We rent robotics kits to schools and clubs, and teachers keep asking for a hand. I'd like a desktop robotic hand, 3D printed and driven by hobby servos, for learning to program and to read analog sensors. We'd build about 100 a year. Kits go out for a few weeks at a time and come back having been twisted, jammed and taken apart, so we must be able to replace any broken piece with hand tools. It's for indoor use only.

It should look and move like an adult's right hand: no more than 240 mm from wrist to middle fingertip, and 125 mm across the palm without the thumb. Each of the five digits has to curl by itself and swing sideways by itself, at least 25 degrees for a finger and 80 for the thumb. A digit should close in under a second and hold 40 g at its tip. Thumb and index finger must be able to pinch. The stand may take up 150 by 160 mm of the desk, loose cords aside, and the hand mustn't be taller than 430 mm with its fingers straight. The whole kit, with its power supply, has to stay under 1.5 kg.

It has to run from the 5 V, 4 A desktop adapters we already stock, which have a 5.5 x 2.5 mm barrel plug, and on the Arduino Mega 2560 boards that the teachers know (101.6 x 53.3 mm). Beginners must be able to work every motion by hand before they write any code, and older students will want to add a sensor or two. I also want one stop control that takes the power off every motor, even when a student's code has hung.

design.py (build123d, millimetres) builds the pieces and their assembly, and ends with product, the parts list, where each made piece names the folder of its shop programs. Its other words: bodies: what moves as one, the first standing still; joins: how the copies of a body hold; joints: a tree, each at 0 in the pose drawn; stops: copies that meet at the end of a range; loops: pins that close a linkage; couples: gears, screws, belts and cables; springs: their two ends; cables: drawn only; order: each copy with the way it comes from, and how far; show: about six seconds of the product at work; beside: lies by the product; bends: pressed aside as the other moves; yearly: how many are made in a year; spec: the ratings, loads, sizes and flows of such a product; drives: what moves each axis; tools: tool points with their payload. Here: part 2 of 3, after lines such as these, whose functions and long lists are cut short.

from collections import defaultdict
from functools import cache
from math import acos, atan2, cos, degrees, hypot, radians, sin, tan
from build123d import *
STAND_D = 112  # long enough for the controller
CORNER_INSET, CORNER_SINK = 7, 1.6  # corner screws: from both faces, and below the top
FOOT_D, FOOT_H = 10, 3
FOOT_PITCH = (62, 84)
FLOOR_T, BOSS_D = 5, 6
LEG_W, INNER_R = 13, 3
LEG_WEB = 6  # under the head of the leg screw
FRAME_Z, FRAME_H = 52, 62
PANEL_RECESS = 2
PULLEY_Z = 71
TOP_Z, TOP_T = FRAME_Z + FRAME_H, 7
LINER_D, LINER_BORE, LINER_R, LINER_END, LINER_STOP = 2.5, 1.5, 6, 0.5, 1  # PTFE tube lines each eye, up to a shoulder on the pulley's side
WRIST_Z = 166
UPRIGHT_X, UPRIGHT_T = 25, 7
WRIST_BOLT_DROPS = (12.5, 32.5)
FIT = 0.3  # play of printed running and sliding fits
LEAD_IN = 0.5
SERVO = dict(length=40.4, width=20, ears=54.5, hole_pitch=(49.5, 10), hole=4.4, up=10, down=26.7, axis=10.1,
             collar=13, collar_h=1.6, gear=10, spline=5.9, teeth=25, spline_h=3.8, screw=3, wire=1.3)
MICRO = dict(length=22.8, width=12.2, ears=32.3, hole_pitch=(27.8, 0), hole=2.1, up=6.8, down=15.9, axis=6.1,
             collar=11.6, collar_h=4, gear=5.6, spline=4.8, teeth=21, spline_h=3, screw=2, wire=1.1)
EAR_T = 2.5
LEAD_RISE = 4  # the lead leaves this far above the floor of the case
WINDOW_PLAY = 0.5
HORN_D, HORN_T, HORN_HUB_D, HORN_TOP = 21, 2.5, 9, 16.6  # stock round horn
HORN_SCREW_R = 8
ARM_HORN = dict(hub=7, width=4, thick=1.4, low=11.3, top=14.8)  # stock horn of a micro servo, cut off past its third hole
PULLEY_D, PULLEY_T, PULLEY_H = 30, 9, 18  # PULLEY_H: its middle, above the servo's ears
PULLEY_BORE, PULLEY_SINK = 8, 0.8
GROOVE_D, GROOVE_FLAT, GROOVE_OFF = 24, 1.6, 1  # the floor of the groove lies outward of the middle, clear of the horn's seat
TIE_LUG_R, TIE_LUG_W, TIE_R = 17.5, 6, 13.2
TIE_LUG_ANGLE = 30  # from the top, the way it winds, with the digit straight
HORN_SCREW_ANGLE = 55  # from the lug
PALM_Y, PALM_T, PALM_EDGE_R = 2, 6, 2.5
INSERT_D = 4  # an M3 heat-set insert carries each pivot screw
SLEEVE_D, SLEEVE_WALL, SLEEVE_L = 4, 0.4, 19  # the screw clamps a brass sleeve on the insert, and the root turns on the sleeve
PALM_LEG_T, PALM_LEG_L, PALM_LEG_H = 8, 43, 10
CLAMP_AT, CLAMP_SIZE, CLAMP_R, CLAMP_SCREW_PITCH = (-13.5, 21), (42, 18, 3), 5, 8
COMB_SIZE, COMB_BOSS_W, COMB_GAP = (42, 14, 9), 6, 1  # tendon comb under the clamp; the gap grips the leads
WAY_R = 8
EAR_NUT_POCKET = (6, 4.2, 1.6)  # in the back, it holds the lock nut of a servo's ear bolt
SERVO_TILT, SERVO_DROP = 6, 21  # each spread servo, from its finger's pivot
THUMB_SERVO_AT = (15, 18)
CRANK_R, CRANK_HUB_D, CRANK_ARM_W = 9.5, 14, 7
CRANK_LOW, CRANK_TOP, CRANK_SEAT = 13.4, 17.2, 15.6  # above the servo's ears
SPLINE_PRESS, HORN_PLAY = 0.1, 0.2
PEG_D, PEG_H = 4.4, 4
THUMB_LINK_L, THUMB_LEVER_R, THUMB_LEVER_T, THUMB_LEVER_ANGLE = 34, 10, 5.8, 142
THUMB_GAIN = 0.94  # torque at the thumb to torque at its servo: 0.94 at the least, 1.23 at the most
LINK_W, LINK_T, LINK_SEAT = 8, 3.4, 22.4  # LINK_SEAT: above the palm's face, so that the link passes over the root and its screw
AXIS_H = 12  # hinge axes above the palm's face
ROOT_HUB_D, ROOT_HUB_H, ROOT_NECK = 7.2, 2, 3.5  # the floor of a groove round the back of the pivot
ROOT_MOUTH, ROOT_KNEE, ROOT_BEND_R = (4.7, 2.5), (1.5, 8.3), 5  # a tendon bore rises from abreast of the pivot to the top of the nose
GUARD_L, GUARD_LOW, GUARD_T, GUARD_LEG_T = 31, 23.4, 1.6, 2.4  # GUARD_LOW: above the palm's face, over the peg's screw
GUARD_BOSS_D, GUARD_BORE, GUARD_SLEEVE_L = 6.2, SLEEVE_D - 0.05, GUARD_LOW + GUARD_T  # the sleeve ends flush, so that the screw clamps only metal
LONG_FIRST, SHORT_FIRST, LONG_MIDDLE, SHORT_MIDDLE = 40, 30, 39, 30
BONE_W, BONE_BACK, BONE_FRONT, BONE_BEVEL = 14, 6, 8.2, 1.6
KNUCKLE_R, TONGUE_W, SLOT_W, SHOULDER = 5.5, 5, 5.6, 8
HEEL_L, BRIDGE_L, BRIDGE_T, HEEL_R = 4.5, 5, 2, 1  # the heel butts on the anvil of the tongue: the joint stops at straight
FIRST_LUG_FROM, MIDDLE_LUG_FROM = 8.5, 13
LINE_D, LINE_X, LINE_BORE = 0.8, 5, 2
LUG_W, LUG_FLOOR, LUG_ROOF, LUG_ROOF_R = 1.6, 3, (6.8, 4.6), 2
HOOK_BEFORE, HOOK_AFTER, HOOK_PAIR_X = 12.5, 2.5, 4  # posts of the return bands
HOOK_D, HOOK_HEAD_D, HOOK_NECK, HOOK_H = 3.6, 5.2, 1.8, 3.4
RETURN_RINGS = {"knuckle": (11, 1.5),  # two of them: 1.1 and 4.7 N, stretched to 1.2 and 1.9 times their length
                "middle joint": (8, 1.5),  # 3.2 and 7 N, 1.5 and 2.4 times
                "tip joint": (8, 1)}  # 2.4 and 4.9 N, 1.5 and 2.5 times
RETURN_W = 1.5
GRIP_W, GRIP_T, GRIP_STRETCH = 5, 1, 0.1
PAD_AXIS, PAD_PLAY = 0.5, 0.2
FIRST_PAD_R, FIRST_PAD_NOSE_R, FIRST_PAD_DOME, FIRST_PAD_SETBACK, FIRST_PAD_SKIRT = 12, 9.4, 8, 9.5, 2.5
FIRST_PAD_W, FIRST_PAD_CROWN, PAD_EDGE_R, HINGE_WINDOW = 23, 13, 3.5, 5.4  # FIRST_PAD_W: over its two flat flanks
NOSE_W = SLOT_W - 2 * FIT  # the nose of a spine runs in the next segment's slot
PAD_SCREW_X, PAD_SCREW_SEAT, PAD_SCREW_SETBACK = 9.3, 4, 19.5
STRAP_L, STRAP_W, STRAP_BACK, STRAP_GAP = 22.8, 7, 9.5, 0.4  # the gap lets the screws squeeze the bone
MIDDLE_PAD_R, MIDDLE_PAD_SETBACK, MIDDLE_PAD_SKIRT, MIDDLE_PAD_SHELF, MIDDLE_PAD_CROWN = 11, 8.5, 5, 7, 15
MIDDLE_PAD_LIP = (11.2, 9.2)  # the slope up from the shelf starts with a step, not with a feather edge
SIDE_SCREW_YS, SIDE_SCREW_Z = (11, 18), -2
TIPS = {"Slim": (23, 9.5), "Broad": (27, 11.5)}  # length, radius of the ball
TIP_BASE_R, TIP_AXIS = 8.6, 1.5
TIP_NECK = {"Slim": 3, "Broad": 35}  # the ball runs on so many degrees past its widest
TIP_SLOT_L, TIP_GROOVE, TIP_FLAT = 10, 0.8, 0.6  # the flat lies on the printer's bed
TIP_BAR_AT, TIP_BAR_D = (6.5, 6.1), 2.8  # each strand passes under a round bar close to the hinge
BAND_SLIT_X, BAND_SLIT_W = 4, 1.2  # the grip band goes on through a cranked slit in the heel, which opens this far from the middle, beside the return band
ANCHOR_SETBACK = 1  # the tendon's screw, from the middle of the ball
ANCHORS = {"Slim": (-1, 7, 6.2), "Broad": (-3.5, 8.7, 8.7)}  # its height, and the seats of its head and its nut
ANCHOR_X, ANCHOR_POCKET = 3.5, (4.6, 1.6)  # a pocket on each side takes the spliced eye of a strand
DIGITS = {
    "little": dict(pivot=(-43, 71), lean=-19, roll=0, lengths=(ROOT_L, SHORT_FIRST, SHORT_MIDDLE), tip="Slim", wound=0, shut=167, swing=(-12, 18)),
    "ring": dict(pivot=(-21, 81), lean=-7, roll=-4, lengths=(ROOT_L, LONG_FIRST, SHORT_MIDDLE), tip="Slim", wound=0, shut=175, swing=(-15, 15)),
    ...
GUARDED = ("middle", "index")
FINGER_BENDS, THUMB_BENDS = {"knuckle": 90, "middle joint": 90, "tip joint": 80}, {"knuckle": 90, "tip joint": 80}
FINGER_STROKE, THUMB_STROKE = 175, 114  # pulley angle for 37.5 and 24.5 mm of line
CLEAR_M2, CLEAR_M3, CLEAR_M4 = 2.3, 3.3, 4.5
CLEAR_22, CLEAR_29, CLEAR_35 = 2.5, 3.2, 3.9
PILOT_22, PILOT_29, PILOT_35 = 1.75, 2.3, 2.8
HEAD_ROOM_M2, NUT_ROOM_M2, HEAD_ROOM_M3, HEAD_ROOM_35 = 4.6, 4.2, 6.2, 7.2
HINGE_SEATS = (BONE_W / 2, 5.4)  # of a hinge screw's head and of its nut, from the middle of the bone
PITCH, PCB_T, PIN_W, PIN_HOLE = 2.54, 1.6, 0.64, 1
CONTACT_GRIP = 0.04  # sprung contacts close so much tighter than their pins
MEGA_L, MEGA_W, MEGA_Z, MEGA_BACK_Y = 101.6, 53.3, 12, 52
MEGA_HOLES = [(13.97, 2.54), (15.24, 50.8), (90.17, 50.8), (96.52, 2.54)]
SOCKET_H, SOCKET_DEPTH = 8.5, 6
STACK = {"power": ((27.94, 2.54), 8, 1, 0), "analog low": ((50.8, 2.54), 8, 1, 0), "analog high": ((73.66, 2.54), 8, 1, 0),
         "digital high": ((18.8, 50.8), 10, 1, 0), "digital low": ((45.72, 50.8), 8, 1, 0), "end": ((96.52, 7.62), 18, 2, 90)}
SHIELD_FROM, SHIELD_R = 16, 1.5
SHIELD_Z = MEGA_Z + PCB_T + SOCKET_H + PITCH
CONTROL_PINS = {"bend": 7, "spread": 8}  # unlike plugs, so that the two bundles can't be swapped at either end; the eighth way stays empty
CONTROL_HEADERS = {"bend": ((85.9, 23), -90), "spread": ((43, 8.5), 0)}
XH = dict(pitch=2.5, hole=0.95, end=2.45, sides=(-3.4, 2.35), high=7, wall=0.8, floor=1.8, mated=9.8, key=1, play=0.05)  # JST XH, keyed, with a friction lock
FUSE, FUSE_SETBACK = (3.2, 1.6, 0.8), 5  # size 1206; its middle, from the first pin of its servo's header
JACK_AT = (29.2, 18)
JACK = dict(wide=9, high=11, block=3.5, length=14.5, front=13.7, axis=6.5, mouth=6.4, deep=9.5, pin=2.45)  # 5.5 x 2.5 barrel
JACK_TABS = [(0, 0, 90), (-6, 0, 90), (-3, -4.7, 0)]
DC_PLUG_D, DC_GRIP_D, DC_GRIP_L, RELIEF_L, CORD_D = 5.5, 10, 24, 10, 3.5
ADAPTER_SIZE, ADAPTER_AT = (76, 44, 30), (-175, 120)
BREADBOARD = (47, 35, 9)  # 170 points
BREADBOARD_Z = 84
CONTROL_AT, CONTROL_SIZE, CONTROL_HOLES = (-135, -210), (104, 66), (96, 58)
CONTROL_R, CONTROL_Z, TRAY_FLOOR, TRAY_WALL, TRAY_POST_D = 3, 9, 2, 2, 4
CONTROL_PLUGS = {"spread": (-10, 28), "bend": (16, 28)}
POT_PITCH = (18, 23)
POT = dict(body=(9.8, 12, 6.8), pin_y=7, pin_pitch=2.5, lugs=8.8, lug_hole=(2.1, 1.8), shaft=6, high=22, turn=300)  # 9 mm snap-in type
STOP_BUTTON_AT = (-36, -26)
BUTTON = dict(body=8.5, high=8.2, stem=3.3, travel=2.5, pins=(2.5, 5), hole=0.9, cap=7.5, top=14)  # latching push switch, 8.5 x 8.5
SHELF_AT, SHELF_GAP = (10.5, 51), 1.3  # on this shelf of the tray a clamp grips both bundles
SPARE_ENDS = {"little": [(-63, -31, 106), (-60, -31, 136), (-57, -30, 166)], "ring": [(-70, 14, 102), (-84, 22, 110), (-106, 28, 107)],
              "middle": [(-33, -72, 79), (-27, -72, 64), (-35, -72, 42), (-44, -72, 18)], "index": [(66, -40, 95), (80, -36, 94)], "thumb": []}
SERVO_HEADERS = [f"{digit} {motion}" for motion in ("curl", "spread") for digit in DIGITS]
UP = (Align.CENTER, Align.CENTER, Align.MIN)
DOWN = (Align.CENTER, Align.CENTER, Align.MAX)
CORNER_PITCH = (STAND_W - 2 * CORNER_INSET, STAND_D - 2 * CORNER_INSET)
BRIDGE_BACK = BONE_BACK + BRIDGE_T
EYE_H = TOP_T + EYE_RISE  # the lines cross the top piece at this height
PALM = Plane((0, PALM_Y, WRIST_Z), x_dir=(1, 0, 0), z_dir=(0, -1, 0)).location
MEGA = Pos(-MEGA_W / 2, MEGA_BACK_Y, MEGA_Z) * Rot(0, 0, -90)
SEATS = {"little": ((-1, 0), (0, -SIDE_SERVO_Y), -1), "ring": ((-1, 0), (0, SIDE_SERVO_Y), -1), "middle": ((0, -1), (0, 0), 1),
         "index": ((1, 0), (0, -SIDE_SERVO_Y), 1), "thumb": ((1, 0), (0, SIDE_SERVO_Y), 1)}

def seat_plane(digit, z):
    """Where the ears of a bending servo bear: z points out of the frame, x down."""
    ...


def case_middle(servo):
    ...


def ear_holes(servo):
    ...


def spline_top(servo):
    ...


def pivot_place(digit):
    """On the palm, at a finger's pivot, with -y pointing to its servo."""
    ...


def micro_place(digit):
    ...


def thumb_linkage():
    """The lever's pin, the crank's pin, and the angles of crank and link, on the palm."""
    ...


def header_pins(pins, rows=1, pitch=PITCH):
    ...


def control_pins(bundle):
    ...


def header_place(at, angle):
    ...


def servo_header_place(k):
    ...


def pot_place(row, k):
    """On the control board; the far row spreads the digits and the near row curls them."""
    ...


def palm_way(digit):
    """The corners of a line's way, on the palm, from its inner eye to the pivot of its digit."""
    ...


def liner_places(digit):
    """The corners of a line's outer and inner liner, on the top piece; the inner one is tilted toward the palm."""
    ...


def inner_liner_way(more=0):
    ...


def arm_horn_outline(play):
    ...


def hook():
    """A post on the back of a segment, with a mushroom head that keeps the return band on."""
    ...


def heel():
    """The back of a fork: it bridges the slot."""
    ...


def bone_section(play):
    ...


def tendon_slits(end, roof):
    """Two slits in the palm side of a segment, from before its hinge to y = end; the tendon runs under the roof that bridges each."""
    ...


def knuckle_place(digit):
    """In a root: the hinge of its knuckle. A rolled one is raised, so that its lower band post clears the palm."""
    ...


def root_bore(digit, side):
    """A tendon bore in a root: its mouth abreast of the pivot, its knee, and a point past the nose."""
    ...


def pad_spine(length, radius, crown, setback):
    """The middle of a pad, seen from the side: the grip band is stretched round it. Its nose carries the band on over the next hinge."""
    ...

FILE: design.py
def first_spine(length):
    return pad_spine(length, FIRST_PAD_R, FIRST_PAD_CROWN, FIRST_PAD_SETBACK)


def middle_spine(length):
    return pad_spine(length, MIDDLE_PAD_R, MIDDLE_PAD_CROWN, MIDDLE_PAD_SETBACK)


@cache
def tip_spine(kind):
    length, radius = TIPS[kind]
    with BuildSketch() as spine:
        with Locations((length - radius, TIP_AXIS)):
            Circle(radius - TIP_GROOVE)
        with Locations((TIP_SLOT_L, 0)):
            Rectangle(length, 3 * radius, align=(Align.MAX, Align.CENTER), mode=Mode.SUBTRACT)
        fillet(spine.vertices().group_by(Axis.X)[0], 3)
    return spine.sketch


def grip_band(spine):
    """A flat rubber band, as it lies round its spine."""
    with BuildPart() as band:
        with BuildSketch(Plane.YZ):
            add(spine)
            offset(amount=GRIP_T)
            offset(spine, amount=-GRIP_STRETCH, mode=Mode.SUBTRACT)
        extrude(amount=GRIP_W / 2, both=True)
    return band.part


@cache
def screw_and_nut_room(head_x, nut_x):
    """Along x: room for an M2 head on the left of a segment, and a hexagon that holds the nut on its right."""
    with BuildPart() as room:
        with BuildSketch(Plane.YZ.offset(-head_x)):
            Circle(HEAD_ROOM_M2 / 2)
        extrude(amount=-BONE_W / 2)
        with BuildSketch(Plane.YZ.offset(nut_x)):
            RegularPolygon(NUT_ROOM_M2 / 2, 6, major_radius=False)
        extrude(amount=BONE_W / 2)
    return room.part


def pad_plan(radius, nose, dome, end):
    """Half the outline of a pad, seen from the palm side."""
    with BuildSketch(Plane.XY.offset(PAD_AXIS)) as plan:
        with BuildLine():
            Polyline((radius, dome), (radius, end), (0, end), (0, -HEEL_L), (nose, -HEEL_L))
            TangentArc((radius, dome), (nose, -HEEL_L), tangent=(0, -1))
        make_face()
        fillet(plan.vertices().group_by(Axis.Y)[-1].sort_by(Axis.X)[-1], PAD_EDGE_R)
    return plan.sketch


def pad_barrel(radius, nose, dome, end, skirt):
    """Half round on the palm side, with straight skirts down the sides of the bone."""
    plan = pad_plan(radius, nose, dome, end)
    with BuildPart() as barrel:
        revolve(plan, Axis((0, 0, PAD_AXIS), (0, -1, 0)), 180)
        extrude(plan, amount=skirt + PAD_AXIS, dir=(0, 0, -1))
        extrude(plan.mirror(Plane.YZ), amount=skirt + PAD_AXIS, dir=(0, 0, -1))
        with BuildSketch(Plane.YZ):  # a window on each side for the hinge screw and its nut; in a short skirt it opens to the edge
            Circle(HINGE_WINDOW / 2)
            if skirt < HINGE_WINDOW / 2:
                Rectangle(HINGE_WINDOW, skirt, align=(Align.CENTER, Align.MAX))
        extrude(amount=radius, both=True, mode=Mode.SUBTRACT)
    return barrel.part


def spine_and_nose(spine, end):
    """The spine joins the two halves of a pad; past their end it is narrower."""
    with BuildPart() as part:
        with BuildSketch(Plane.YZ):
            add(spine)
            Rectangle(2 * end, 2 * end, mode=Mode.INTERSECT)
        extrude(amount=SLOT_W / 2, both=True)
        extrude(Plane.YZ * spine, amount=NOSE_W / 2, both=True)
    return part.part


def first_pad(length):
    end, screw_y = length - FIRST_PAD_SETBACK, length - PAD_SCREW_SETBACK
    with BuildPart() as pad:
        add(pad_barrel(FIRST_PAD_R, FIRST_PAD_NOSE_R, FIRST_PAD_DOME, end, FIRST_PAD_SKIRT))
        Box(FIRST_PAD_W, 3 * length, 3 * FIRST_PAD_R, mode=Mode.INTERSECT)
        extrude(bone_section(PAD_PLAY).moved(Pos(0, FIRST_LUG_FROM - 1, -PAD_PLAY)), amount=length, dir=(0, 1, 0), mode=Mode.SUBTRACT)
        with Locations((0, 0, KNUCKLE_R + PAD_PLAY)):  # lower over the fork
            Box(BONE_W + 2 * PAD_PLAY, 2 * FIRST_LUG_FROM, FIRST_PAD_R, align=DOWN, mode=Mode.SUBTRACT)
        with BuildSketch():  # two slits, in which the tendon bows out as the knuckle bends
            with GridLocations(2 * LINE_X, 0, 2, 1):
                SlotOverall(2 * FIRST_LUG_FROM + LUG_W + LINE_D, LUG_W, rotation=90)
            Rectangle(2 * LINE_X, HEEL_L, align=(Align.CENTER, Align.MAX))
        extrude(amount=2 * FIRST_PAD_R, mode=Mode.SUBTRACT)
        Box(SLOT_W, 3 * length, 3 * FIRST_PAD_R, mode=Mode.SUBTRACT)
        add(spine_and_nose(first_spine(length), end))
        with Locations(*[(x, screw_y, FIRST_PAD_R) for x in (-PAD_SCREW_X, PAD_SCREW_X)]):
            CounterBoreHole(CLEAR_22 / 2, HEAD_ROOM_M2 / 2, FIRST_PAD_R - PAD_SCREW_SEAT)
    return pad.part


def make_long_first_pad():
    return first_pad(LONG_FIRST)


def make_short_first_pad():
    return first_pad(SHORT_FIRST)


def make_pad_strap():
    # It goes round the back of a first bone, and the pad's two screws draw it tight
    with BuildPart() as strap:
        with BuildSketch(Plane.XZ) as section:
            with Locations((0, -STRAP_BACK)):
                Rectangle(STRAP_L, STRAP_BACK - FIRST_PAD_SKIRT - STRAP_GAP, align=(Align.CENTER, Align.MIN))
            fillet(section.vertices().group_by(Axis.Y)[0], INNER_R)
            with Locations((0, -BONE_BACK)):
                Rectangle(BONE_W + 2 * PAD_PLAY, BONE_BACK, align=(Align.CENTER, Align.MIN), mode=Mode.SUBTRACT)
        extrude(amount=STRAP_W / 2, both=True)
        with GridLocations(2 * PAD_SCREW_X, 0, 2, 1):
            Hole(PILOT_22 / 2)
    return strap.part


def middle_pad(length):
    end, crown = length - MIDDLE_PAD_SETBACK, PAD_AXIS + MIDDLE_PAD_R
    with BuildPart() as pad:
        add(pad_barrel(MIDDLE_PAD_R, MIDDLE_PAD_R - 2, 3, end, MIDDLE_PAD_SKIRT))
        with BuildSketch(Plane.YZ):  # a low shelf, so that it folds against the first pad
            Polygon((-HEEL_L, 3), (-1, MIDDLE_PAD_SHELF - 1), (8, MIDDLE_PAD_SHELF), (MIDDLE_PAD_LIP[0], MIDDLE_PAD_SHELF), MIDDLE_PAD_LIP,
                    (MIDDLE_PAD_CROWN, crown + 0.2), (-HEEL_L, crown + 0.2), align=None)
        extrude(amount=MIDDLE_PAD_R, both=True, mode=Mode.SUBTRACT)
        extrude(bone_section(PAD_PLAY), amount=length, both=True, mode=Mode.SUBTRACT)
        Box(SLOT_W, 3 * length, 3 * MIDDLE_PAD_R, mode=Mode.SUBTRACT)
        add(spine_and_nose(middle_spine(length), end))
        with BuildSketch(Plane.YZ):
            with Locations(*[(y, SIDE_SCREW_Z) for y in SIDE_SCREW_YS]):
                Circle(CLEAR_22 / 2)
        extrude(amount=MIDDLE_PAD_R, both=True, mode=Mode.SUBTRACT)
    return pad.part


def make_long_middle_pad():
    return middle_pad(LONG_MIDDLE)


def make_short_middle_pad():
    return middle_pad(SHORT_MIDDLE)


def fingertip(kind):
    length, radius = TIPS[kind]
    ball, anchor, (anchor_z, *anchor_seats) = length - radius, length - radius - ANCHOR_SETBACK, ANCHORS[kind]
    with BuildSketch() as bar:
        with Locations(TIP_BAR_AT):
            Circle(TIP_BAR_D / 2)
    neck = (radius * cos(radians(TIP_NECK[kind])), ball - radius * sin(radians(TIP_NECK[kind])))
    with BuildPart() as tip:
        with BuildSketch(Plane.XY.offset(TIP_AXIS)):
            with BuildLine():
                Polyline((0, length), (0, -KNUCKLE_R - 1), (TIP_BASE_R, -KNUCKLE_R - 1), neck)
                RadiusArc(neck, (0, length), -radius)
            make_face()
        revolve(axis=Axis((0, 0, TIP_AXIS), (0, 1, 0)))
        with BuildSketch(Plane.YZ):  # round at the hinge, and sloped where it folds against the middle pad
            Circle(KNUCKLE_R)
            Polygon((0, -BONE_BACK), (BRIDGE_L + 1, -BONE_BACK), (ball, -radius), (length + 1, -radius), (length + 1, radius + 3), (ball, radius + 3),
                    (BRIDGE_L, 7), (0, KNUCKLE_R), align=None)
        extrude(amount=radius + 1, both=True, mode=Mode.INTERSECT)
        split(bisect_by=Plane.XY.offset(TIP_AXIS + radius - TIP_FLAT), keep=Keep.BOTTOM)
        add(heel())
        with BuildSketch(Plane.YZ):  # slot for the tongue, and the groove of the grip band; the slit heel is printed on support and stands further off
            Polygon((-7, -BONE_BACK - FIT), (BRIDGE_L, -BONE_BACK - FIT), (BRIDGE_L, -15), (length + 1, -15), (length + 1, 15), (-7, 15), align=None)
            add(tip_spine(kind), mode=Mode.SUBTRACT)
        extrude(amount=SLOT_W / 2, both=True, mode=Mode.SUBTRACT)
        with Locations((-BAND_SLIT_X - BAND_SLIT_W, BRIDGE_L + BAND_SLIT_W, BAND_SLIT_W - BONE_BACK - FIT)):
            Box(BAND_SLIT_W, 2 * TIP_SLOT_L, 2 * BRIDGE_T, align=(Align.MIN, Align.MAX, Align.MAX), mode=Mode.SUBTRACT)
            Box(BAND_SLIT_X, 2 * TIP_SLOT_L, BAND_SLIT_W, align=(Align.MIN, Align.MAX, Align.MAX), mode=Mode.SUBTRACT)
        add(tendon_slits(TIP_BAR_AT[0] + TIP_BAR_D / 2 + LUG_W, bar.sketch), mode=Mode.SUBTRACT)
        with Locations((0, HOOK_AFTER)):
            add(hook())
        for place, seats in ((Pos(), HINGE_SEATS), (Pos(0, anchor, anchor_z), anchor_seats)):  # the hinge screw, and the screw through the tendon's two eyes
            with Locations(place):
                add(screw_and_nut_room(*seats), mode=Mode.SUBTRACT)
                Cylinder(CLEAR_M2 / 2, 2 * radius, rotation=(0, 90, 0), mode=Mode.SUBTRACT)
        with BuildSketch(Plane.XY.offset(anchor_z - 2.5)):
            with Locations((0, anchor)), GridLocations(2 * ANCHOR_X, 0, 2, 1):
                SlotOverall(*ANCHOR_POCKET, rotation=90)
        extrude(amount=2 * radius, mode=Mode.SUBTRACT)
    return tip.part


def make_slim_fingertip():
    return fingertip("Slim")


def make_broad_fingertip():
    return fingertip("Broad")


def return_band(digit, joint):
    bend, wall = bends(digit)[joint], RETURN_RINGS[joint][1]
    inner, outer = HOOK_D / 2, HOOK_D / 2 + wall
    near, far, bent = -BRIDGE_BACK - 0.1, -BRIDGE_BACK - 0.1 - RETURN_W, Rot(0, 0, bend)
    lifts_at = -HEEL_L if bend > 2 * degrees(atan2(HEEL_L, BRIDGE_BACK)) else outer - HOOK_BEFORE  # bent far, it rides over the anvil's end

    def edge(z):
        over_heel = [(lifts_at, z), (bent * Pos(-HEEL_L + (z - near) * tan(radians(bend / 2)), z)).position] if bend else []
        return [(-HOOK_BEFORE, z), *over_heel, (bent * Pos(HOOK_AFTER, z)).position]

    with BuildPart() as band:
        for x in (inner, -outer):
            with BuildSketch(Plane.YZ.offset(x)):
                Polygon(*edge(far), *edge(near)[::-1], align=None)
            extrude(amount=wall, dir=(1, 0, 0))
        for place, half in ((Pos(0, -HOOK_BEFORE), Align.MAX), (Rot(bend, 0, 0) * Pos(0, HOOK_AFTER), Align.MIN)):
            with BuildSketch(Plane(place * Pos(0, 0, far))):
                Circle(outer)
                Circle(inner, mode=Mode.SUBTRACT)
                Rectangle(3 * outer, 2 * outer, align=(Align.CENTER, half), mode=Mode.INTERSECT)
            extrude(amount=RETURN_W)
    return band.part


# ======== Boards

def make_servo_shield():
    """Its width and stacking pins are those of the Arduino Mega 2560."""
    with BuildPart() as board:
        with BuildSketch():
            with Locations(((SHIELD_FROM + MEGA_L) / 2, MEGA_W / 2)):
                RectangleRounded(MEGA_L - SHIELD_FROM, MEGA_W, SHIELD_R)
            holes = [header_place(at, angle) * Pos(p) for at, pins, rows, angle in STACK.values() for p in header_pins(pins, rows)]
            holes += [servo_header_place(k) * Pos(p) for k in range(2 * len(DIGITS)) for p in header_pins(3)]
            with Locations(*holes):
                Circle(PIN_HOLE / 2, mode=Mode.SUBTRACT)
            for bundle, where in CONTROL_HEADERS.items():
                with Locations(header_place(*where)), Locations(*control_pins(bundle)):
                    Circle(XH["hole"] / 2, mode=Mode.SUBTRACT)
            with Locations(JACK_AT), Locations(*[Pos(x, y) * Rot(0, 0, a) for x, y, a in JACK_TABS]):
                SlotOverall(3, 1, mode=Mode.SUBTRACT)
        extrude(amount=PCB_T)
    return board.part


def make_control_board():
    with BuildPart() as board:
        with BuildSketch():
            RectangleRounded(*CONTROL_SIZE, CONTROL_R)
            with GridLocations(*CONTROL_HOLES, 2, 2):
                Circle(CLEAR_29 / 2, mode=Mode.SUBTRACT)
            for bundle, where in CONTROL_PLUGS.items():
                with Locations(where), Locations(*control_pins(bundle)):
                    Circle(XH["hole"] / 2, mode=Mode.SUBTRACT)
            with Locations(STOP_BUTTON_AT), GridLocations(*BUTTON["pins"], 3, 2):
                Circle(BUTTON["hole"] / 2, mode=Mode.SUBTRACT)
            with Locations(*[pot_place(row, k) for row in range(2) for k in range(len(DIGITS))]):
                with Locations((0, POT["pin_y"])), GridLocations(POT["pin_pitch"], 0, 3, 1):
                    Circle(PIN_HOLE / 2, mode=Mode.SUBTRACT)
                with GridLocations(POT["lugs"], 0, 2, 1):
                    SlotOverall(*POT["lug_hole"], rotation=90, mode=Mode.SUBTRACT)
        extrude(amount=PCB_T)
    return board.part


def make_control_tray():
    length, width = (size + 2 * WINDOW_PLAY for size in CONTROL_SIZE)
    with BuildPart() as tray:
        with BuildSketch():
            RectangleRounded(length + 2 * TRAY_WALL, width + 2 * TRAY_WALL, CONTROL_R + WINDOW_PLAY + TRAY_WALL)
            with Locations((SHELF_AT[0], SHELF_AT[1] + CLAMP_SIZE[1] / 2)):
                RectangleRounded(CLAMP_SIZE[0], SHELF_AT[1], CLAMP_R, align=(Align.CENTER, Align.MAX))
        extrude(amount=CONTROL_Z + PCB_T)
        chamfer(tray.edges().group_by(Axis.Z)[0], LEAD_IN)
        with Locations((*SHELF_AT, CONTROL_Z + PCB_T)):
            Box(COMB_BOSS_W, CLAMP_SIZE[1] - 2, SHELF_GAP, align=UP)
            with Locations((0, 0, SHELF_GAP)), GridLocations(0, CLAMP_SCREW_PITCH, 1, 2):
                Hole(PILOT_29 / 2)
        with BuildSketch(Plane.XY.offset(TRAY_FLOOR)):
            RectangleRounded(length, width, CONTROL_R + WINDOW_PLAY)
        extrude(amount=CONTROL_Z, mode=Mode.SUBTRACT)
        with GridLocations(*CONTROL_HOLES, 2, 2):
            Cylinder(BOSS_D / 2 + LEAD_IN, CONTROL_Z, align=UP)
            Cylinder(PILOT_29 / 2, CONTROL_Z, align=UP, mode=Mode.SUBTRACT)
        with GridLocations(POT_PITCH[0], 0, len(DIGITS) - 1, 1):  # posts under the board, where a hand presses on the knobs
            Cylinder(TRAY_POST_D / 2, CONTROL_Z, align=UP)
    return tray.part


# ======== Bought parts

def servo_case(s):
    # Motor, gear train, feedback potentiometer and driver lie inside it.
    middle, height = case_middle(s), s["up"] + s["down"]
    with BuildPart() as case:
        with BuildSketch(Plane.XY.offset(-s["down"])):
            with Locations((middle, 0)):
                RectangleRounded(s["length"], s["width"], s["width"] / 20)
        extrude(amount=height)
        for z in (s["up"] - height / 7, s["up"] / 4 - 0.75 * s["down"]):  # seams between lid, middle and floor
            with BuildSketch(Plane.XY.offset(z)):
                with Locations((middle, 0)):
                    Rectangle(s["length"] + 1, s["width"] + 1)
                    Rectangle(s["length"] - 0.5, s["width"] - 0.5, mode=Mode.SUBTRACT)
            extrude(amount=0.25, mode=Mode.SUBTRACT)
        with BuildSketch():
            with Locations((middle, 0)):
                RectangleRounded(s["ears"], s["width"], 1)
            with Locations(*ear_holes(s)):
                Circle(s["hole"] / 2, mode=Mode.SUBTRACT)
        extrude(amount=EAR_T)
        with BuildSketch(Plane.XY.offset(s["up"])):
            Circle(s["collar"] / 2)
            with Locations((-s["collar"] / 2 - 0.15 * s["gear"], 0)):
                Circle(s["gear"] / 2)
        extrude(amount=s["collar_h"])
        with Locations((0, 0, s["up"] + s["collar_h"])):
            Hole(s["spline"] / 2 + 0.05, 2)
        with Locations((s["axis"], 0, LEAD_RISE - s["down"])):
            Box(3, 3 * s["wire"] + 0.6, s["wire"] + 0.6, mode=Mode.SUBTRACT)  # where the lead comes out
    return case.part


def servo_output(s):
    top = spline_top(s)
    with BuildPart() as output:
        with Locations((0, 0, top)):
            Cylinder(s["spline"] / 2, s["spline_h"] + 2, align=DOWN)
            with PolarLocations(s["spline"] / 2, s["teeth"]):
                Box(s["spline"] / 10, 1.3 * s["spline"] / s["teeth"], s["spline_h"] - 0.4, align=DOWN, mode=Mode.SUBTRACT)
            Hole(s["screw"] / 2)
    return output.part


def make_round_horn():
    low = SERVO["up"] + SERVO["collar_h"] + 0.5
    with BuildPart() as horn:
        with Locations((0, 0, HORN_TOP)):
            Cylinder(HORN_D / 2, HORN_T, align=DOWN)
            Cylinder(HORN_HUB_D / 2, HORN_TOP - low, align=DOWN)
            Hole(CLEAR_M3 / 2)
            with PolarLocations(HORN_SCREW_R, 4, HORN_SCREW_ANGLE):
                Hole(PILOT_22 / 2)
        with Locations((0, 0, spline_top(SERVO))):
            Cylinder((SERVO["spline"] - SPLINE_PRESS) / 2, 5, align=DOWN, mode=Mode.SUBTRACT)
    return horn.part


def make_arm_horn():
    h = ARM_HORN
    with BuildPart() as horn:
        extrude(arm_horn_outline(0).moved(Pos(0, 0, h["top"])), amount=-h["thick"])
        with Locations((0, 0, h["top"])):
            Cylinder(h["hub"] / 2, h["top"] - h["low"], align=DOWN)
            Hole(CLEAR_M2 / 2)
        with Locations((CRANK_R, 0, h["top"])):
            Hole(PILOT_22 / 2)
        with Locations((0, 0, spline_top(MICRO))):
            Cylinder((MICRO["spline"] - SPLINE_PRESS) / 2, 5, align=DOWN, mode=Mode.SUBTRACT)
    return horn.part


PAN_HEADS = {2: (4, 1.6), 3: (5.6, 2.4), 4: (8, 3.1), 2.2: (4.2, 1.8), 2.9: (5.5, 2.4), 3.5: (6.6, 2.9)}


@cache
def pan_screw(d, length):
    """ISO 7045 in the whole sizes; the others form their own thread and are pointed."""
    across, high = PAN_HEADS[d]
    point, tip = (0.12 * d, 0.38 * d) if d == int(d) else (0.8 * d, 0.1 * d)
    with BuildPart() as screw:
        with BuildSketch(Plane.XZ):
            with BuildLine():
                Polyline((0.3 * across, high), (0, high), (0, -length), (tip, -length), (d / 2, point - length), (d / 2, 0), (across / 2, 0), (across / 2, 0.45 * high))
                RadiusArc((across / 2, 0.45 * high), (0.3 * across, high), -0.4 * across)
            make_face()
        revolve(axis=Axis.Z)
        with BuildSketch(Plane.XY.offset(high)):
            Rectangle(0.55 * across, 0.13 * across)
            Rectangle(0.13 * across, 0.55 * across)
        extrude(amount=-0.6 * high, mode=Mode.SUBTRACT)
    return screw.part


LOCK_NUTS = {2: (4, 1.6, 2.2), 4: (7, 3.2, 5)}


@cache
def lock_nut(d):
    flats, body, high = LOCK_NUTS[d]
    with BuildPart() as nut:
        with BuildSketch():
            RegularPolygon(flats / 2, 6, major_radius=False)
        extrude(amount=body)
        with Locations((0, 0, body)):
            Cone(0.47 * flats, 0.4 * flats, high - body, align=UP)
        Cylinder(d / 2, high, align=UP, mode=Mode.SUBTRACT)
    return nut.part


WASHER = (6, 2.7, 0.5)  # ISO 7089 M2.5


def make_washer():
    with BuildPart() as washer:
        Cylinder(WASHER[0] / 2, WASHER[2], align=UP)
        Cylinder(WASHER[1] / 2, WASHER[2], align=UP, mode=Mode.SUBTRACT)
    return washer.part


def make_insert():
    with BuildPart() as insert:
        Cylinder(INSERT_D / 2, PALM_T, align=DOWN)
        Hole(3 / 2)
    return insert.part


def make_foot():
    with BuildPart() as foot:
        Cone(0.42 * FOOT_D, FOOT_D / 2, FOOT_H, align=DOWN)
    return foot.part


def make_controller_board():
    with BuildPart() as board:
        with BuildSketch():
            RectangleRounded(MEGA_L, MEGA_W, 1, align=(Align.MIN, Align.MIN))
            with Locations(*MEGA_HOLES):
                Circle(1.6, mode=Mode.SUBTRACT)
        extrude(amount=PCB_T)
        with Locations((1.8, 38.1, PCB_T)):
            Box(16.3, 12, 10.8, align=UP)  # USB B socket
        with Locations((-6.35, 38.1, PCB_T + 5.8)):
            Box(16, 8.4, 7.6, mode=Mode.SUBTRACT)
        with Locations((4.7, 8, PCB_T)):
            Box(13.3, 9, 10.8, align=UP)  # its own power socket, unused
        with Locations((52, 27, PCB_T)):
            Box(14, 14, 1.2, align=UP)  # ATmega2560
        with Locations((19, 35, PCB_T)):
            Box(5, 5, 1, align=UP)  # USB bridge
        with Locations((18, 9, PCB_T), (25.5, 9, PCB_T)):
            Cylinder(3.2, 5.5, align=UP)
    return board.part


def strip(pins, rows, hole):
    """The plastic body of a 2.54 mm header, socket or plug, with a square way for each pin."""
    with BuildSketch() as outline:
        with Locations(((pins - 1) * PITCH / 2, (rows - 1) * PITCH / 2)):
            Rectangle(pins * PITCH, rows * PITCH)
        with Locations(*header_pins(pins, rows)):
            Rectangle(hole, hole, mode=Mode.SUBTRACT)
    return outline.sketch


@cache
def socket_strip(pins, rows, height):
    with BuildPart() as socket:
        extrude(strip(pins, rows, PIN_W - CONTACT_GRIP), amount=height)
    return socket.part


@cache
def header(pins, rows, below, above):
    """Its bar stands on z = 0; the pins run so far below and above the bar."""
    with BuildPart() as part:
        extrude(strip(pins, rows, PIN_W), amount=PITCH)
        with BuildSketch(Plane.XY.offset(-below)):
            with Locations(*header_pins(pins, rows)):
                Rectangle(PIN_W, PIN_W)
        extrude(amount=below + PITCH + above)
    return part.part


def xh_outline(bundle, inset):
    """The outline of a JST XH header, so far inside its shroud."""
    (front, back), length = XH["sides"], (CONTROL_PINS[bundle] - 1) * XH["pitch"]
    with BuildSketch() as outline:
        with Locations((length / 2, (front + back) / 2)):
            Rectangle(length + 2 * (XH["end"] - inset), back - front - 2 * inset)
    return outline.sketch


def make_keyed_header(bundle):
    pins = control_pins(bundle)
    with BuildPart() as part:
        extrude(xh_outline(bundle, 0), amount=XH["high"])
        with BuildSketch(Plane.XY.offset(XH["floor"])):
            add(xh_outline(bundle, XH["wall"]))
            with Locations(pins[0], pins[-1]):  # two slots in one wall take the ribs of the plug
                Rectangle(XH["key"] + FIT, XH["sides"][1], align=(Align.CENTER, Align.MIN))
        extrude(amount=XH["high"], mode=Mode.SUBTRACT)
        with BuildSketch(Plane.XY.offset(-3)):
            with Locations(*pins):
                Rectangle(PIN_W, PIN_W)
        extrude(amount=XH["high"] + 2.5)
    return part.part


def make_keyed_plug(bundle):
    pins = control_pins(bundle)
    with BuildPart() as plug:
        with BuildSketch():
            add(xh_outline(bundle, XH["wall"] + XH["play"]))
            with Locations(pins[0], pins[-1]):
                Rectangle(XH["key"], XH["sides"][1], align=(Align.CENTER, Align.MIN))
            with Locations(*pins):
                Rectangle(PIN_W - CONTACT_GRIP, PIN_W - CONTACT_GRIP, mode=Mode.SUBTRACT)
        extrude(amount=XH["mated"] - XH["floor"])
    return plug.part


def make_button_body():
    b = BUTTON
    with BuildPart() as body:
        Box(b["body"], b["body"], b["high"], align=UP)
        chamfer(body.edges().group_by(Axis.Z)[-1], FIT)
        with Locations((0, 0, b["high"])):
            Box(b["stem"] + 0.2, b["stem"] + 0.2, 1, align=DOWN, mode=Mode.SUBTRACT)
        with Locations((0, 0, b["high"] - 0.7)):  # room for the stem's foot, which the lip above holds in
            Box(b["stem"] + 1.2, b["stem"] + 1.2, b["travel"] + 1.1, align=DOWN, mode=Mode.SUBTRACT)
        with GridLocations(*b["pins"], 3, 2):
            Box(0.6, 0.3, 3.5, align=DOWN)
    return body.part


def make_button_cap():
    b = BUTTON
    with BuildPart() as cap:
        with Locations((0, 0, b["top"])):
            Cylinder(b["cap"] / 2, b["top"] - b["high"] - b["travel"] - 0.2, align=DOWN)
            Box(b["stem"], b["stem"], b["top"] - b["high"] + 1, align=DOWN)
        fillet(cap.edges().sort_by(Axis.Z)[-1], LEAD_IN)
        with Locations((0, 0, b["high"] - 0.75)):
            Box(b["stem"] + 1, b["stem"] + 1, 1, align=DOWN)
    return cap.part

def make_pot_body():
    with BuildPart() as body:
        with BuildSketch():
            RectangleRounded(*POT["body"][:2], 0.8)
        extrude(amount=POT["body"][2])
        with Locations((0, 0, POT["body"][2])):
            Cylinder(POT["shaft"] / 2 + 0.6, 0.8, align=UP)
            Hole(POT["shaft"] / 2 + 0.05, 4)
        with Locations((0, POT["pin_y"], 2)), GridLocations(POT["pin_pitch"], 0, 3, 1):
            Box(0.8, 0.4, 5, align=DOWN)
            Box(0.8, 1.5, 0.4, align=(Align.CENTER, Align.MAX, Align.MAX))
        with GridLocations(POT["lugs"], 0, 2, 1):
            Box(0.8, 1.5, 3, align=DOWN)
    return body.part


def make_pot_shaft():
    with BuildPart() as shaft:
        with Locations((0, 0, POT["high"])):
            Cylinder(POT["shaft"] / 2, POT["high"] - POT["body"][2] + 4, align=DOWN)
        chamfer(shaft.edges().sort_by(Axis.Z)[-1], LEAD_IN)
        with Locations((0, 0, POT["high"])):
            Box(0.8, POT["shaft"], 1.2, align=(Align.CENTER, Align.MIN, Align.CENTER), mode=Mode.SUBTRACT)  # pointer
            with PolarLocations(POT["shaft"] / 2, 18):
                Box(0.5, 0.4, 8, align=DOWN, mode=Mode.SUBTRACT)
    return shaft.part


def make_power_jack():
    """The centre pin's tab is at the origin, and the plug enters from -x."""
    j, along = JACK, Rot(0, 90, 0)
    with BuildPart() as jack:
        with Locations((-j["front"], 0)):
            Box(j["block"], j["wide"], j["high"], align=(Align.MIN, Align.CENTER, Align.MIN))
            Box(j["length"], j["wide"], j["axis"], align=(Align.MIN, Align.CENTER, Align.MIN))
        with Locations(Pos(-j["front"], 0, j["axis"]) * along):
            Cylinder(4.1, j["length"], align=UP)
            Cylinder(j["mouth"] / 2, j["deep"], align=UP, mode=Mode.SUBTRACT)
        with Locations(Pos(1 - j["front"], 0, j["axis"]) * along):
            Cylinder(j["pin"] / 2, j["deep"], align=UP)
        with Locations(*[Pos(x, y) * Rot(0, 0, a) for x, y, a in JACK_TABS]):
            Box(2.4, 0.5, 7)
    return jack.part


def make_fuse():
    with BuildPart() as fuse:
        Box(*FUSE, align=UP)
    return fuse.part


def make_power_plug():
    """The barrel points along z from its shoulder."""
    with BuildPart() as plug:
        Cylinder(DC_PLUG_D / 2, JACK["deep"], align=UP)
        Cylinder((JACK["pin"] - CONTACT_GRIP) / 2, JACK["deep"], align=UP, mode=Mode.SUBTRACT)
        Cone(DC_GRIP_D / 2 - 1.5, DC_GRIP_D / 2, DC_GRIP_L, align=DOWN)
    return plug.part


def make_adapter():
    with BuildPart() as adapter:
        Box(*ADAPTER_SIZE, align=UP)
        fillet(adapter.edges(), 3)
        with Locations(Pos(ADAPTER_SIZE[0] / 2, 0, ADAPTER_SIZE[2] / 2) * Rot(0, 90, 0)):
            Cone(4.5, 3, RELIEF_L, align=UP)  # strain relief of the low-voltage cord
        with BuildSketch(Plane.YZ.offset(-ADAPTER_SIZE[0] / 2)):
            with Locations((0, ADAPTER_SIZE[2] / 2)):
                SlotOverall(20, 11)  # IEC 60320 C8 inlet
        extrude(amount=15, mode=Mode.SUBTRACT)
    return adapter.part


def make_breadboard():
    with BuildPart() as board:
        with BuildSketch():
            RectangleRounded(*BREADBOARD[:2], 1.5)
        extrude(amount=BREADBOARD[2])
        with Locations((0, 0, BREADBOARD[2])):
            Box(17 * PITCH, 2.4, 3, align=DOWN, mode=Mode.SUBTRACT)
            with GridLocations(0, 7 * PITCH, 1, 2), GridLocations(PITCH, PITCH, 17, 5):
                Box(1, 1, 3, align=DOWN, mode=Mode.SUBTRACT)
    return board.part


# ======== Where everything sits, what moves with what, and the order in which it goes together

PLACES, BODIES = defaultdict(list), defaultdict(list, frame=[])
JOINS, JOINTS, STOPS, LOOPS, COUPLES, SPRINGS, BENDS, DRIVES, TOOLS, CABLES = ([] for _ in range(10))
RETURN_NAMES, RINGS = {"knuckle": "", "middle joint": " second", "tip joint": " tip"}, {}
SHIELD = MEGA * Pos(0, 0, SHIELD_Z - MEGA_Z)
SHIELD_TOP = SHIELD * Pos(0, 0, PCB_T)
CONTROL_TOP = Pos(*CONTROL_AT, CONTROL_Z + PCB_T)
FLIP, LEFT, RIGHT = Rot(180, 0, 0), Rot(0, -90, 0), Rot(0, 90, 0) * Rot(0, 0, 90)


def copy(piece, place, body="frame"):
    PLACES[piece].append(place)
    BODIES[body].append(f"{piece}-{len(PLACES[piece])}")
    return BODIES[body][-1]


def at(place, x=0, y=0, z=0):
    return tuple((place * Pos(x, y, z)).position)


def way(place, x=0, y=0, z=1):
    return tuple(Vector(at(place, x, y, z)) - place.position)


def put(copies, place=Location(), travel=30, along=(0, 0, 1)):
    return {"put": copies, "from": way(place, *along), "travel": travel}


def fasten(piece, places, body="frame", travel=30):
    """One step for screws or nuts that all go in the same way."""
    return put([copy(piece, place, body) for place in places], places[0], travel)


def corners(z):
    return [Pos(i * CORNER_PITCH[0] / 2, k * CORNER_PITCH[1] / 2, z) for i in (-1, 1) for k in (-1, 1)]


def plug_in(pins, place, board):
    """A pin header soldered to a board, and the plug that goes on it."""
    pin_header, plug = copy(f"Header {pins} pins", place), copy(f"Plug {pins} ways", place * Pos(0, 0, XH["floor"] if pins in CONTROL_PINS.values() else PITCH))
    JOINS.extend([[pin_header, board, "solder"], [plug, pin_header, "press"]])  # sprung contacts grip the pins
    return pin_header, plug


def build_base():
    base = copy("Base", Pos(0, 0, FOOT_H))
    feet = [copy("Foot", Pos(i * FOOT_PITCH[0] / 2, k * FOOT_PITCH[1] / 2, FOOT_H)) for i in (-1, 1) for k in (-1, 1)]
    JOINS.extend([foot, base, "glue"] for foot in feet)  # self-adhesive
    controller, shield = [copy("Controller", MEGA)], copy("Servo shield", SHIELD)
    stacking = []
    for first, pins, rows, angle in STACK.values():
        place = MEGA * header_place(first, angle) * Pos(0, 0, PCB_T)
        controller.append(copy(f"Controller socket {pins * rows} ways", place))
        stacking.append(copy(f"Stacking header {pins * rows} pins", place * Pos(0, 0, SOCKET_H)))
        JOINS.extend([[stacking[-1], shield, "solder"], [controller[-1], controller[0], "solder"]])
        JOINS.append([stacking[-1], controller[-1], "press"])  # sprung contacts grip the pins
    pairs = [plug_in(3, SHIELD_TOP * servo_header_place(k), shield) for k in range(2 * len(DIGITS))]
    pairs += [plug_in(CONTROL_PINS[bundle], SHIELD_TOP * header_place(*where), shield) for bundle, where in CONTROL_HEADERS.items()]
    fuses = [copy(f"{name.split()[1].capitalize()} fuse", SHIELD_TOP * servo_header_place(k) * Pos(-FUSE_SETBACK, 0)) for k, name in enumerate(SERVO_HEADERS)]
    JOINS.extend([fuse, shield, "solder"] for fuse in fuses)
    jack = copy("Power jack", SHIELD_TOP * Pos(*JACK_AT))
    JOINS.append([jack, shield, "solder"])
    return [{"put": [base]}, put(feet, FLIP), put(controller, travel=60),
            fasten("Short screw", [MEGA * Pos(u, v, PCB_T) for u, v in MEGA_HOLES]),
            {"group": "shield", "steps": [{"put": [shield]}, put(stacking, FLIP), put([h for h, _ in pairs] + [jack, *fuses])]},
            put(["@shield"], travel=50), put([plug for _, plug in pairs])]


def stroke_of(digit):
    return (THUMB_STROKE, THUMB_BENDS) if digit == "thumb" else (FINGER_STROKE, FINGER_BENDS)


def bends(digit):
    stroke, limits = stroke_of(digit)
    return {joint: limit * DIGITS[digit]["wound"] / stroke for joint, limit in limits.items()}


def pulley_place(digit):
    """With x toward the lug, and z out of the frame."""
    return seat_plane(digit, PULLEY_Z).location * Rot(0, 0, 180 + SEATS[digit][2] * (TIE_LUG_ANGLE + DIGITS[digit]["wound"]))


def build_drive():
    frame = copy("Servo frame", Pos(0, 0, FRAME_Z))
    steps = [{"put": [frame]}]
    for digit, (_, _, sense) in SEATS.items():
        seat, turned, body = seat_plane(digit, PULLEY_Z).location, pulley_place(digit), f"{digit} pulley"
        case, output, horn = copy("Servo case", seat), copy("Servo output", turned, body), copy("Round horn", turned, body)
        JOINS.append([horn, output, "press"])
        steps += [put([case, output], seat, 45), put([horn], seat), fasten("Horn screw", [turned * Pos(0, 0, HORN_TOP)], body),
                  fasten("Ear screw", [seat * Pos(x, y, EAR_T) for x, y in ear_holes(SERVO)]),
                  put([copy("Pulley", turned * Pos(0, 0, PULLEY_H), body)], seat),
                  fasten("Small screw", [turned * Rot(0, 0, HORN_SCREW_ANGLE + a) * Pos(HORN_SCREW_R, 0, PULLEY_H + PULLEY_T / 2 - PULLEY_SINK) for a in (0, 180)], body)]
        JOINTS.append({"name": f"{digit} curl", "type": "hinge", "on": "frame", "moves": body, "at": at(seat), "axis": way(seat, z=sense),
                       "range": [-DIGITS[digit]["wound"], DIGITS[digit]["shut"] - DIGITS[digit]["wound"]]})
        DRIVES.append({"joint": f"{digit} curl", "by": [case, output], "rated": 0.3, "peak": 0.92, "speed": 300})
    back = Plane((0, STAND_D / 2 - PANEL_RECESS, BREADBOARD_Z), x_dir=(-1, 0, 0), z_dir=(0, 1, 0)).location
    breadboard = copy("Breadboard", back)
    JOINS.append([breadboard, frame, "glue"])
    top, liners = copy("Top piece", Pos(0, 0, TOP_Z)), []
    for digit in SEATS:
        liners += [copy(piece, Pos(0, 0, TOP_Z) * place) for piece, place in zip(("Outer liner", "Inner liner"), liner_places(digit))]
    JOINS.extend([liner, top, "press"] for liner in liners)
    return steps + [put([breadboard], back), put([top]), fasten("Corner screw", corners(TOP_Z + TOP_T - CORNER_SINK)), {"put": liners, "in_place": "threaded"}]


def build_upper_unit():
    """It is built beside the base and plugged to the open shield from above; then it is set on the legs."""
    return [{"group": "upper unit", "steps": build_drive() + build_hand()}, put(["@upper unit"], travel=40),
            fasten("Corner screw", [place * FLIP for place in corners(FRAME_Z - LEG_WEB)], travel=65)]


def hinge_places(digit):
    """Each hinge of a digit, in the segment before it."""
    return [knuckle_place(digit), *[Pos(0, length) for length in DIGITS[digit]["lengths"][1:]]]


@cache
def segments(digit):
    """Body name and place of each segment of a digit, from its root to its tip."""
    d = DIGITS[digit]
    places = [PALM * Pos(*d["pivot"], AXIS_H) * Rot(0, 0, -d["lean"])]
    for hinge, bend in zip(hinge_places(digit), bends(digit).values()):
        places.append(places[-1] * hinge * Rot(bend, 0, 0))
    names = ("root", "first", "tip") if digit == "thumb" else ("root", "first", "second", "tip")
    return [(f"{digit} {name}", place) for name, place in zip(names, places)]


def cross_bolt(place, body, seats=HINGE_SEATS):
    screw = "Hinge screw" if seats[0] == HINGE_SEATS[0] else "Tip screw"
    return [fasten(screw, [place * Pos(-seats[0], 0) * LEFT], body, 25), fasten("Hinge nut", [place * Pos(seats[1], 0) * RIGHT], body, 10)]


def build_segment(digit, k):
    """Segment k with its pad and grip band: its main copy, and the steps that build it."""
    (body, place), last = segments(digit)[k], k == len(DIGITS[digit]["lengths"])
    if last:
        kind = DIGITS[digit]["tip"]
        (length, radius), tip, band = TIPS[kind], copy(f"{kind} fingertip", place, body), copy(f"{kind} tip grip band", place, body)
        JOINS.append([band, tip, "press"])  # the band is stretched round it
        TOOLS.append({"on": tip, "at": at(place, 0, length - radius, TIP_AXIS + radius), "payload_kg": 0.04})
        anchor = place * Pos(0, length - radius - ANCHOR_SETBACK, ANCHORS[kind][0])
        return tip, [{"put": [tip]}, {"put": [band], "in_place": "opened"}, *cross_bolt(anchor, body, ANCHORS[kind][1:])]
    length = DIGITS[digit]["lengths"][k]
    kind = f"{'Long' if length in (LONG_FIRST, LONG_MIDDLE) else 'Short'} {'first' if k == 1 else 'middle'}"
    main = copy(f"{kind} bone", place, body)
    if digit == "little":  # its bones are bare
        return main, [{"put": [main]}]
    pad, band = copy(f"{kind} pad", place, body), copy(f"{kind} grip band", place, body)
    JOINS.append([band, pad, "press"])  # the band is stretched round it
    steps = [{"put": [pad]}, {"put": [band], "in_place": "opened"}, put([main], place * FLIP)]
    if k == 1:
        seat = place * Pos(0, length - PAD_SCREW_SETBACK)
        return main, steps + [put([copy("Pad strap", seat, body)], place * FLIP),
                              fasten("Pad screw", [seat * Pos(x, 0, PAD_SCREW_SEAT) for x in (-PAD_SCREW_X, PAD_SCREW_X)], body)]
    return main, steps + [fasten("Small screw", [place * Pos(side * MIDDLE_PAD_R, y, SIDE_SCREW_Z) * Rot(0, side * 90, 0) for y in SIDE_SCREW_YS], body) for side in (-1, 1)]


def build_digit(digit):
    chain, (stroke, limits) = segments(digit), stroke_of(digit)
    before = copy(f"{digit.capitalize()} root", chain[0][1], chain[0][0])
    steps = [{"put": [before]}]
    for k, ((name, bend), hinge) in enumerate(zip(bends(digit).items(), hinge_places(digit)), 1):
        (parent, lower), (body, place), joint, limit = chain[k - 1], chain[k], f"{digit} {name}", limits[name]
        main, own = build_segment(digit, k)
        steps += [{"group": body, "steps": own}, put([f"@{body}"], place, 25, (0, 1, 0)), *cross_bolt(place, body)]
        JOINTS.append({"name": joint, "type": "hinge", "on": parent, "moves": body, "at": at(place), "axis": way(place, 1, 0, 0), "range": [-bend, limit - bend]})
        STOPS.append({"joint": joint, "at": -bend, "between": [main, before]})
        COUPLES.append({"follows": joint, "drive": f"{digit} curl", "ratio": limit / stroke, "cable": True})
        level, piece = -BRIDGE_BACK - RETURN_W / 2, f"{digit.capitalize() if bend else 'Straight'}{RETURN_NAMES[name]} return band"
        RINGS[piece] = RETURN_RINGS[name]
        for x in (-HOOK_PAIR_X, HOOK_PAIR_X) if k == 1 else (0,):  # two return bands at the knuckle, one at each other joint
            band = copy(piece, lower * hinge * Pos(x, 0), parent)
            SPRINGS.append({"copy": band, "from": [parent, at(lower * hinge, x, -HOOK_BEFORE, level)], "to": [body, at(place, x, HOOK_AFTER, level)]})
            BENDS.append([band, main])
            steps.append({"put": [band], "in_place": "opened"})
        before = main
    return steps


def clamp_on(place):
    return [put([copy("Cable clamp", place)], place), fasten("Clamp screw", [place * Pos(0, s * CLAMP_SCREW_PITCH / 2, CLAMP_SIZE[2]) for s in (-1, 1)])]


def build_hand():
    palm = copy("Palm", PALM)
    inserts = [copy("Pivot insert", PALM * Pos(*d["pivot"])) for d in DIGITS.values()]
    JOINS.extend([insert, palm, "press"] for insert in inserts)  # knurled, and melted in with a soldering iron
    steps, normal = [{"put": [palm]}, put(inserts, PALM)], way(PALM)
    lever, pin, crank_turn, link_turn = thumb_linkage()
    for digit, d in DIGITS.items():
        seat, body, (root_body, root_place) = PALM * micro_place(digit), f"{digit} crank", segments(digit)[0]
        turned = PALM * Pos(*THUMB_SERVO_AT) * Rot(0, 0, crank_turn) if digit == "thumb" else seat
        case, output = copy("Micro servo case", seat), copy("Micro servo output", turned, body)
        horn, arm = copy("Arm horn", turned, body), copy("Thumb crank" if digit == "thumb" else "Finger crank", turned * Pos(0, 0, CRANK_LOW), body)
        JOINS.append([horn, output, "press"])
        steps += [put([case, output], seat), fasten("Ear bolt", [seat * Pos(x, y, EAR_T) for x, y in ear_holes(MICRO)]),
                  fasten("Ear nut", [seat * Pos(x, y, EAR_NUT_POCKET[2] - PALM_T) * FLIP for x, y in ear_holes(MICRO)]),
                  put([horn], seat), put([arm], seat), fasten("Thumb crank screw" if digit == "thumb" else "Crank screw", [turned * Pos(0, 0, CRANK_SEAT)], body)]
        JOINTS.append({"name": f"{digit} spread", "type": "hinge", "on": "frame", "moves": root_body, "at": at(root_place), "axis": way(PALM, z=-1), "range": list(d["swing"])})
        JOINTS.append({"name": f"{digit} servo", "type": "hinge", "on": "frame", "moves": body, "at": at(seat, z=CRANK_LOW), "axis": normal})
        gain = THUMB_GAIN if digit == "thumb" else (SERVO_DROP - CRANK_R) / CRANK_R
        DRIVES.append({"joint": f"{digit} spread", "by": [case, output], "rated": round(0.06 * gain, 3), "peak": round(0.18 * gain, 2), "speed": round(550 / gain)})
        if digit != "thumb":
            LOOPS.append({"between": [root_body, body], "type": "slot", "at": at(seat, CRANK_R, 0, CRANK_TOP + PEG_H / 2), "axis": normal, "along": way(seat, 1, 0, 0)})
            steps.append(fasten("Small screw", [seat * Pos(CRANK_R, 0, CRANK_TOP + PEG_H)], body))
    for digit, d in DIGITS.items():
        pivot = PALM * Pos(*d["pivot"])
        steps += [{"group": digit, "steps": build_digit(digit)}, put([f"@{digit}"], PALM, 90)]
        if digit in GUARDED:
            guard, sleeve = copy("Tail guard", PALM * pivot_place(digit) * Pos(0, 0, GUARD_LOW)), copy("Guard sleeve", pivot)
            JOINS.append([sleeve, guard, "press"])
            steps += [{"group": f"{digit} guard", "steps": [{"put": [guard]}, put([sleeve], PALM, 10, (0, 0, -1))]}, put([f"@{digit} guard"], PALM),
                      fasten("Guard screw", [pivot * Pos(0, 0, GUARD_SLEEVE_L)], travel=35)]
        else:
            steps += [fasten("Pivot sleeve", [pivot]), fasten("Pivot screw", [pivot * Pos(0, 0, SLEEVE_L)], travel=35)]
    link = PALM * Pos(*lever, LINK_SEAT + FIT) * Rot(0, 0, link_turn)
    steps.append(put([copy("Thumb link", link, "thumb link")], PALM, 10))
    JOINTS.append({"name": "thumb link pin", "type": "hinge", "on": "thumb root", "moves": "thumb link", "at": at(link, z=LINK_T / 2), "axis": normal})
    LOOPS.append({"between": ["thumb link", "thumb crank"], "at": at(link, THUMB_LINK_L, 0, LINK_T / 2), "axis": normal})
    for where, body in ((lever, "thumb root"), (pin, "thumb crank")):
        top = PALM * Pos(*where, LINK_SEAT + PEG_H)
        steps += [fasten("Link washer", [top], body, 10), fasten("Small screw", [top * Pos(0, 0, WASHER[2])], body, 15)]
    steps += clamp_on(PALM * Pos(*CLAMP_AT, COMB_SIZE[2] + COMB_GAP))
    order = [{"group": "hand", "steps": steps}, put(["@hand"], travel=60)]
    for side in (-1, 1):
        bolts = [Pos(side * (UPRIGHT_X + UPRIGHT_T), 0, WRIST_Z - drop) * Rot(0, side * 90, 0) for drop in WRIST_BOLT_DROPS]
        order += [fasten("Wrist bolt", bolts), fasten("Wrist nut", [b * Pos(0, 0, -UPRIGHT_T - FIT / 2 - PALM_LEG_T) * FLIP for b in bolts], travel=12)]
    return order


POWER_PLUG = SHIELD_TOP * Pos(JACK_AT[0] - JACK["front"], JACK_AT[1], JACK["axis"]) * Rot(0, 90, 0)


def build_controls():
    tray, board = copy("Control tray", Pos(*CONTROL_AT)), copy("Control board", Pos(*CONTROL_AT, CONTROL_Z))
    pairs = [plug_in(CONTROL_PINS[bundle], CONTROL_TOP * Pos(*where), board) for bundle, where in CONTROL_PLUGS.items()]
    pots = []
    for row, motion in enumerate(("spread", "curl")):
        for k, digit in enumerate(DIGITS):
            place, knob = CONTROL_TOP * pot_place(row, k), f"{digit} {motion} knob"
            body, shaft = copy("Potentiometer", place), copy("Potentiometer shaft", place, knob)
            JOINS.append([body, board, "solder"])
            JOINTS.append({"name": knob, "type": "hinge", "on": "frame", "moves": knob, "at": at(place, z=POT["body"][2]), "axis": [0, 0, -1],
                           "range": [-POT["turn"] / 2, POT["turn"] / 2], "holds_by": [shaft, body]})
            pots.append(put([body, shaft]))
    place = CONTROL_TOP * Pos(*STOP_BUTTON_AT)
    button, cap = copy("Stop button", place), copy("Stop button cap", place, "stop button")
    JOINS.append([button, board, "solder"])
    JOINTS.append({"name": "stop button", "type": "slide", "on": "frame", "moves": "stop button", "at": at(place, z=BUTTON["high"]), "axis": [0, 0, -1],
                   "range": [0, BUTTON["travel"]], "holds_by": [cap, button]})
    screws = [CONTROL_TOP * Pos(i * CONTROL_HOLES[0] / 2, k * CONTROL_HOLES[1] / 2) for i in (-1, 1) for k in (-1, 1)]
    plug = copy("Power plug", POWER_PLUG)
    JOINS.append([plug, "Power jack-1", "press"])  # sprung contacts grip the barrel and the pin
    return [put([tray]), {"group": "controls", "steps": [{"put": [board]}, put([h for h, _ in pairs]), *pots, put([button, cap])]},
            put(["@controls"]), fasten("Clamp screw", screws), put([p for _, p in pairs]), *clamp_on(CONTROL_TOP * Pos(*SHELF_AT, SHELF_GAP)),
            put([plug], POWER_PLUG * FLIP), put([copy("Mains adapter", Pos(*ADAPTER_AT))])]


ORDER = build_base() + build_upper_unit() + build_controls()


# ======== Tendons and wires

def run(d, finish, waypoints, radius):
    """A line or wire along a row of (body, point), with each corner rounded; a third entry gives a corner a radius of its own."""
    bodies, points, radii = zip(*[(body, Vector(point), own[0] if own else radius) for body, point, *own in waypoints])
    ways = [(b - a).normalized() for a, b in zip(points, points[1:])]
    through = [[bodies[0], tuple(points[0]), tuple(ways[0])]]
    for k in range(1, len(points) - 1):
        room = min((0.9 if n in (0, len(points) - 1) else 0.48) * (points[n] - points[k]).length for n in (k - 1, k + 1))
        cut = min(max(radii[k] * tan(radians(ways[k - 1].get_angle(ways[k]) / 2)), 0.6), room)
        through += [[bodies[k], tuple(points[k] - ways[k - 1] * cut), tuple(ways[k - 1])], [bodies[k], tuple(points[k] + ways[k] * cut), tuple(ways[k])]]
    CABLES.append({"d": d, "finish": finish, "through": through + [[bodies[-1], tuple(points[-1]), tuple(ways[-1])]]})


def on(body, place, *points):
    return [(body, at(place, *p)) for p in points]


def tendon_stem(digit):
    """From the spare end and the pulley's lug, through both liners of the top piece."""
    sense, groove, body = SEATS[digit][2], pulley_place(digit) * Pos(0, 0, PULLEY_H + GROOVE_OFF), f"{digit} pulley"
    reel, wound = (GROOVE_D + LINE_D) / 2 + 0.3, DIGITS[digit]["wound"] + TIE_LUG_ANGLE - degrees(acos(GROOVE_D / 2 / (TOP_Z - PULLEY_Z)))
    points = [(body, point) for point in reversed(SPARE_ENDS[digit])]
    points += on(body, groove, (TIE_LUG_R + 6, sense * (TIE_LUG_W + 1), 0), (TIE_R, sense * (TIE_LUG_W + 1), 0), (TIE_R, -sense * (TIE_LUG_W / 2 + 1), 0))
    points += [(body, at(groove * Rot(0, 0, -sense * a), reel)) for a in range(40, round(wound), 20)]
    outer, inner = (Pos(0, 0, TOP_Z) * place for place in liner_places(digit))
    points += on("frame", outer, (0, 0, -EYE_H))
    return points + [("frame", at(outer), LINER_R), ("frame", at(inner), LINER_R), *on("frame", inner, inner_liner_way(LINER_STOP)[-1])]


def tendon_strand(digit, side):
    """Across the palm and up one side of the digit, over its grip band, to the screw in its tip."""
    chain, lengths, kind = segments(digit), DIGITS[digit]["lengths"], DIGITS[digit]["tip"]
    points = [("frame", at(PALM, *knee), WAY_R) for knee in palm_way(digit)[1:-1]]
    guide, wrap = (chain[0][1].inverse() * Pos(points[-1][1])).position, (ROOT_HUB_D + LINE_D) / 2 + 0.2
    touch = degrees(atan2(side * guide.X, -guide.Y) + acos(wrap / hypot(guide.X, guide.Y)))  # where it meets the hub, from the rear
    points += on(*chain[0], *[(side * wrap * sin(radians(a)), -wrap * cos(radians(a)), ROOT_MOUTH[1] - 0.5) for a in range(55, round(touch) - 10, -30)][::-1])
    mouth, knee, _ = root_bore(digit, side)
    points += on(*chain[0], mouth) + [(chain[0][0], at(chain[0][1], *knee), ROOT_BEND_R)]
    x = side * LINE_X
    for segment, lug_from, length in zip(chain[1:-1], (FIRST_LUG_FROM, MIDDLE_LUG_FROM), lengths[1:]):
        points += on(*segment, (x, lug_from, LUG_ROOF[0] - LINE_D / 2), (x, length - SHOULDER + LINE_D / 2, LUG_ROOF[1] - LINE_D / 2))
    (length, radius), (bar_y, bar_z), loop = TIPS[kind], TIP_BAR_AT, (TIP_BAR_D + LINE_D) / 2
    ball, over = Pos(0, length - radius, TIP_AXIS), radius + LINE_D * (1 + (side > 0))
    points += on(*chain[-1], (x, bar_y - loop, bar_z - loop), (x, bar_y + loop + 0.3, bar_z - loop), (x, bar_y + loop + 0.3, bar_z + 2 * loop))
    points += on(*chain[-1], *[at(ball * Rot(back, across, 0), z=over) for back, across in ((28, side * 12), (20, -side * 12))])
    return points + on(chain[-1][0], chain[-1][1] * ball, *[(-side * ANCHOR_X, -ANCHOR_SETBACK, z) for z in (over, ANCHORS[kind][0] - TIP_AXIS + 1.4)])
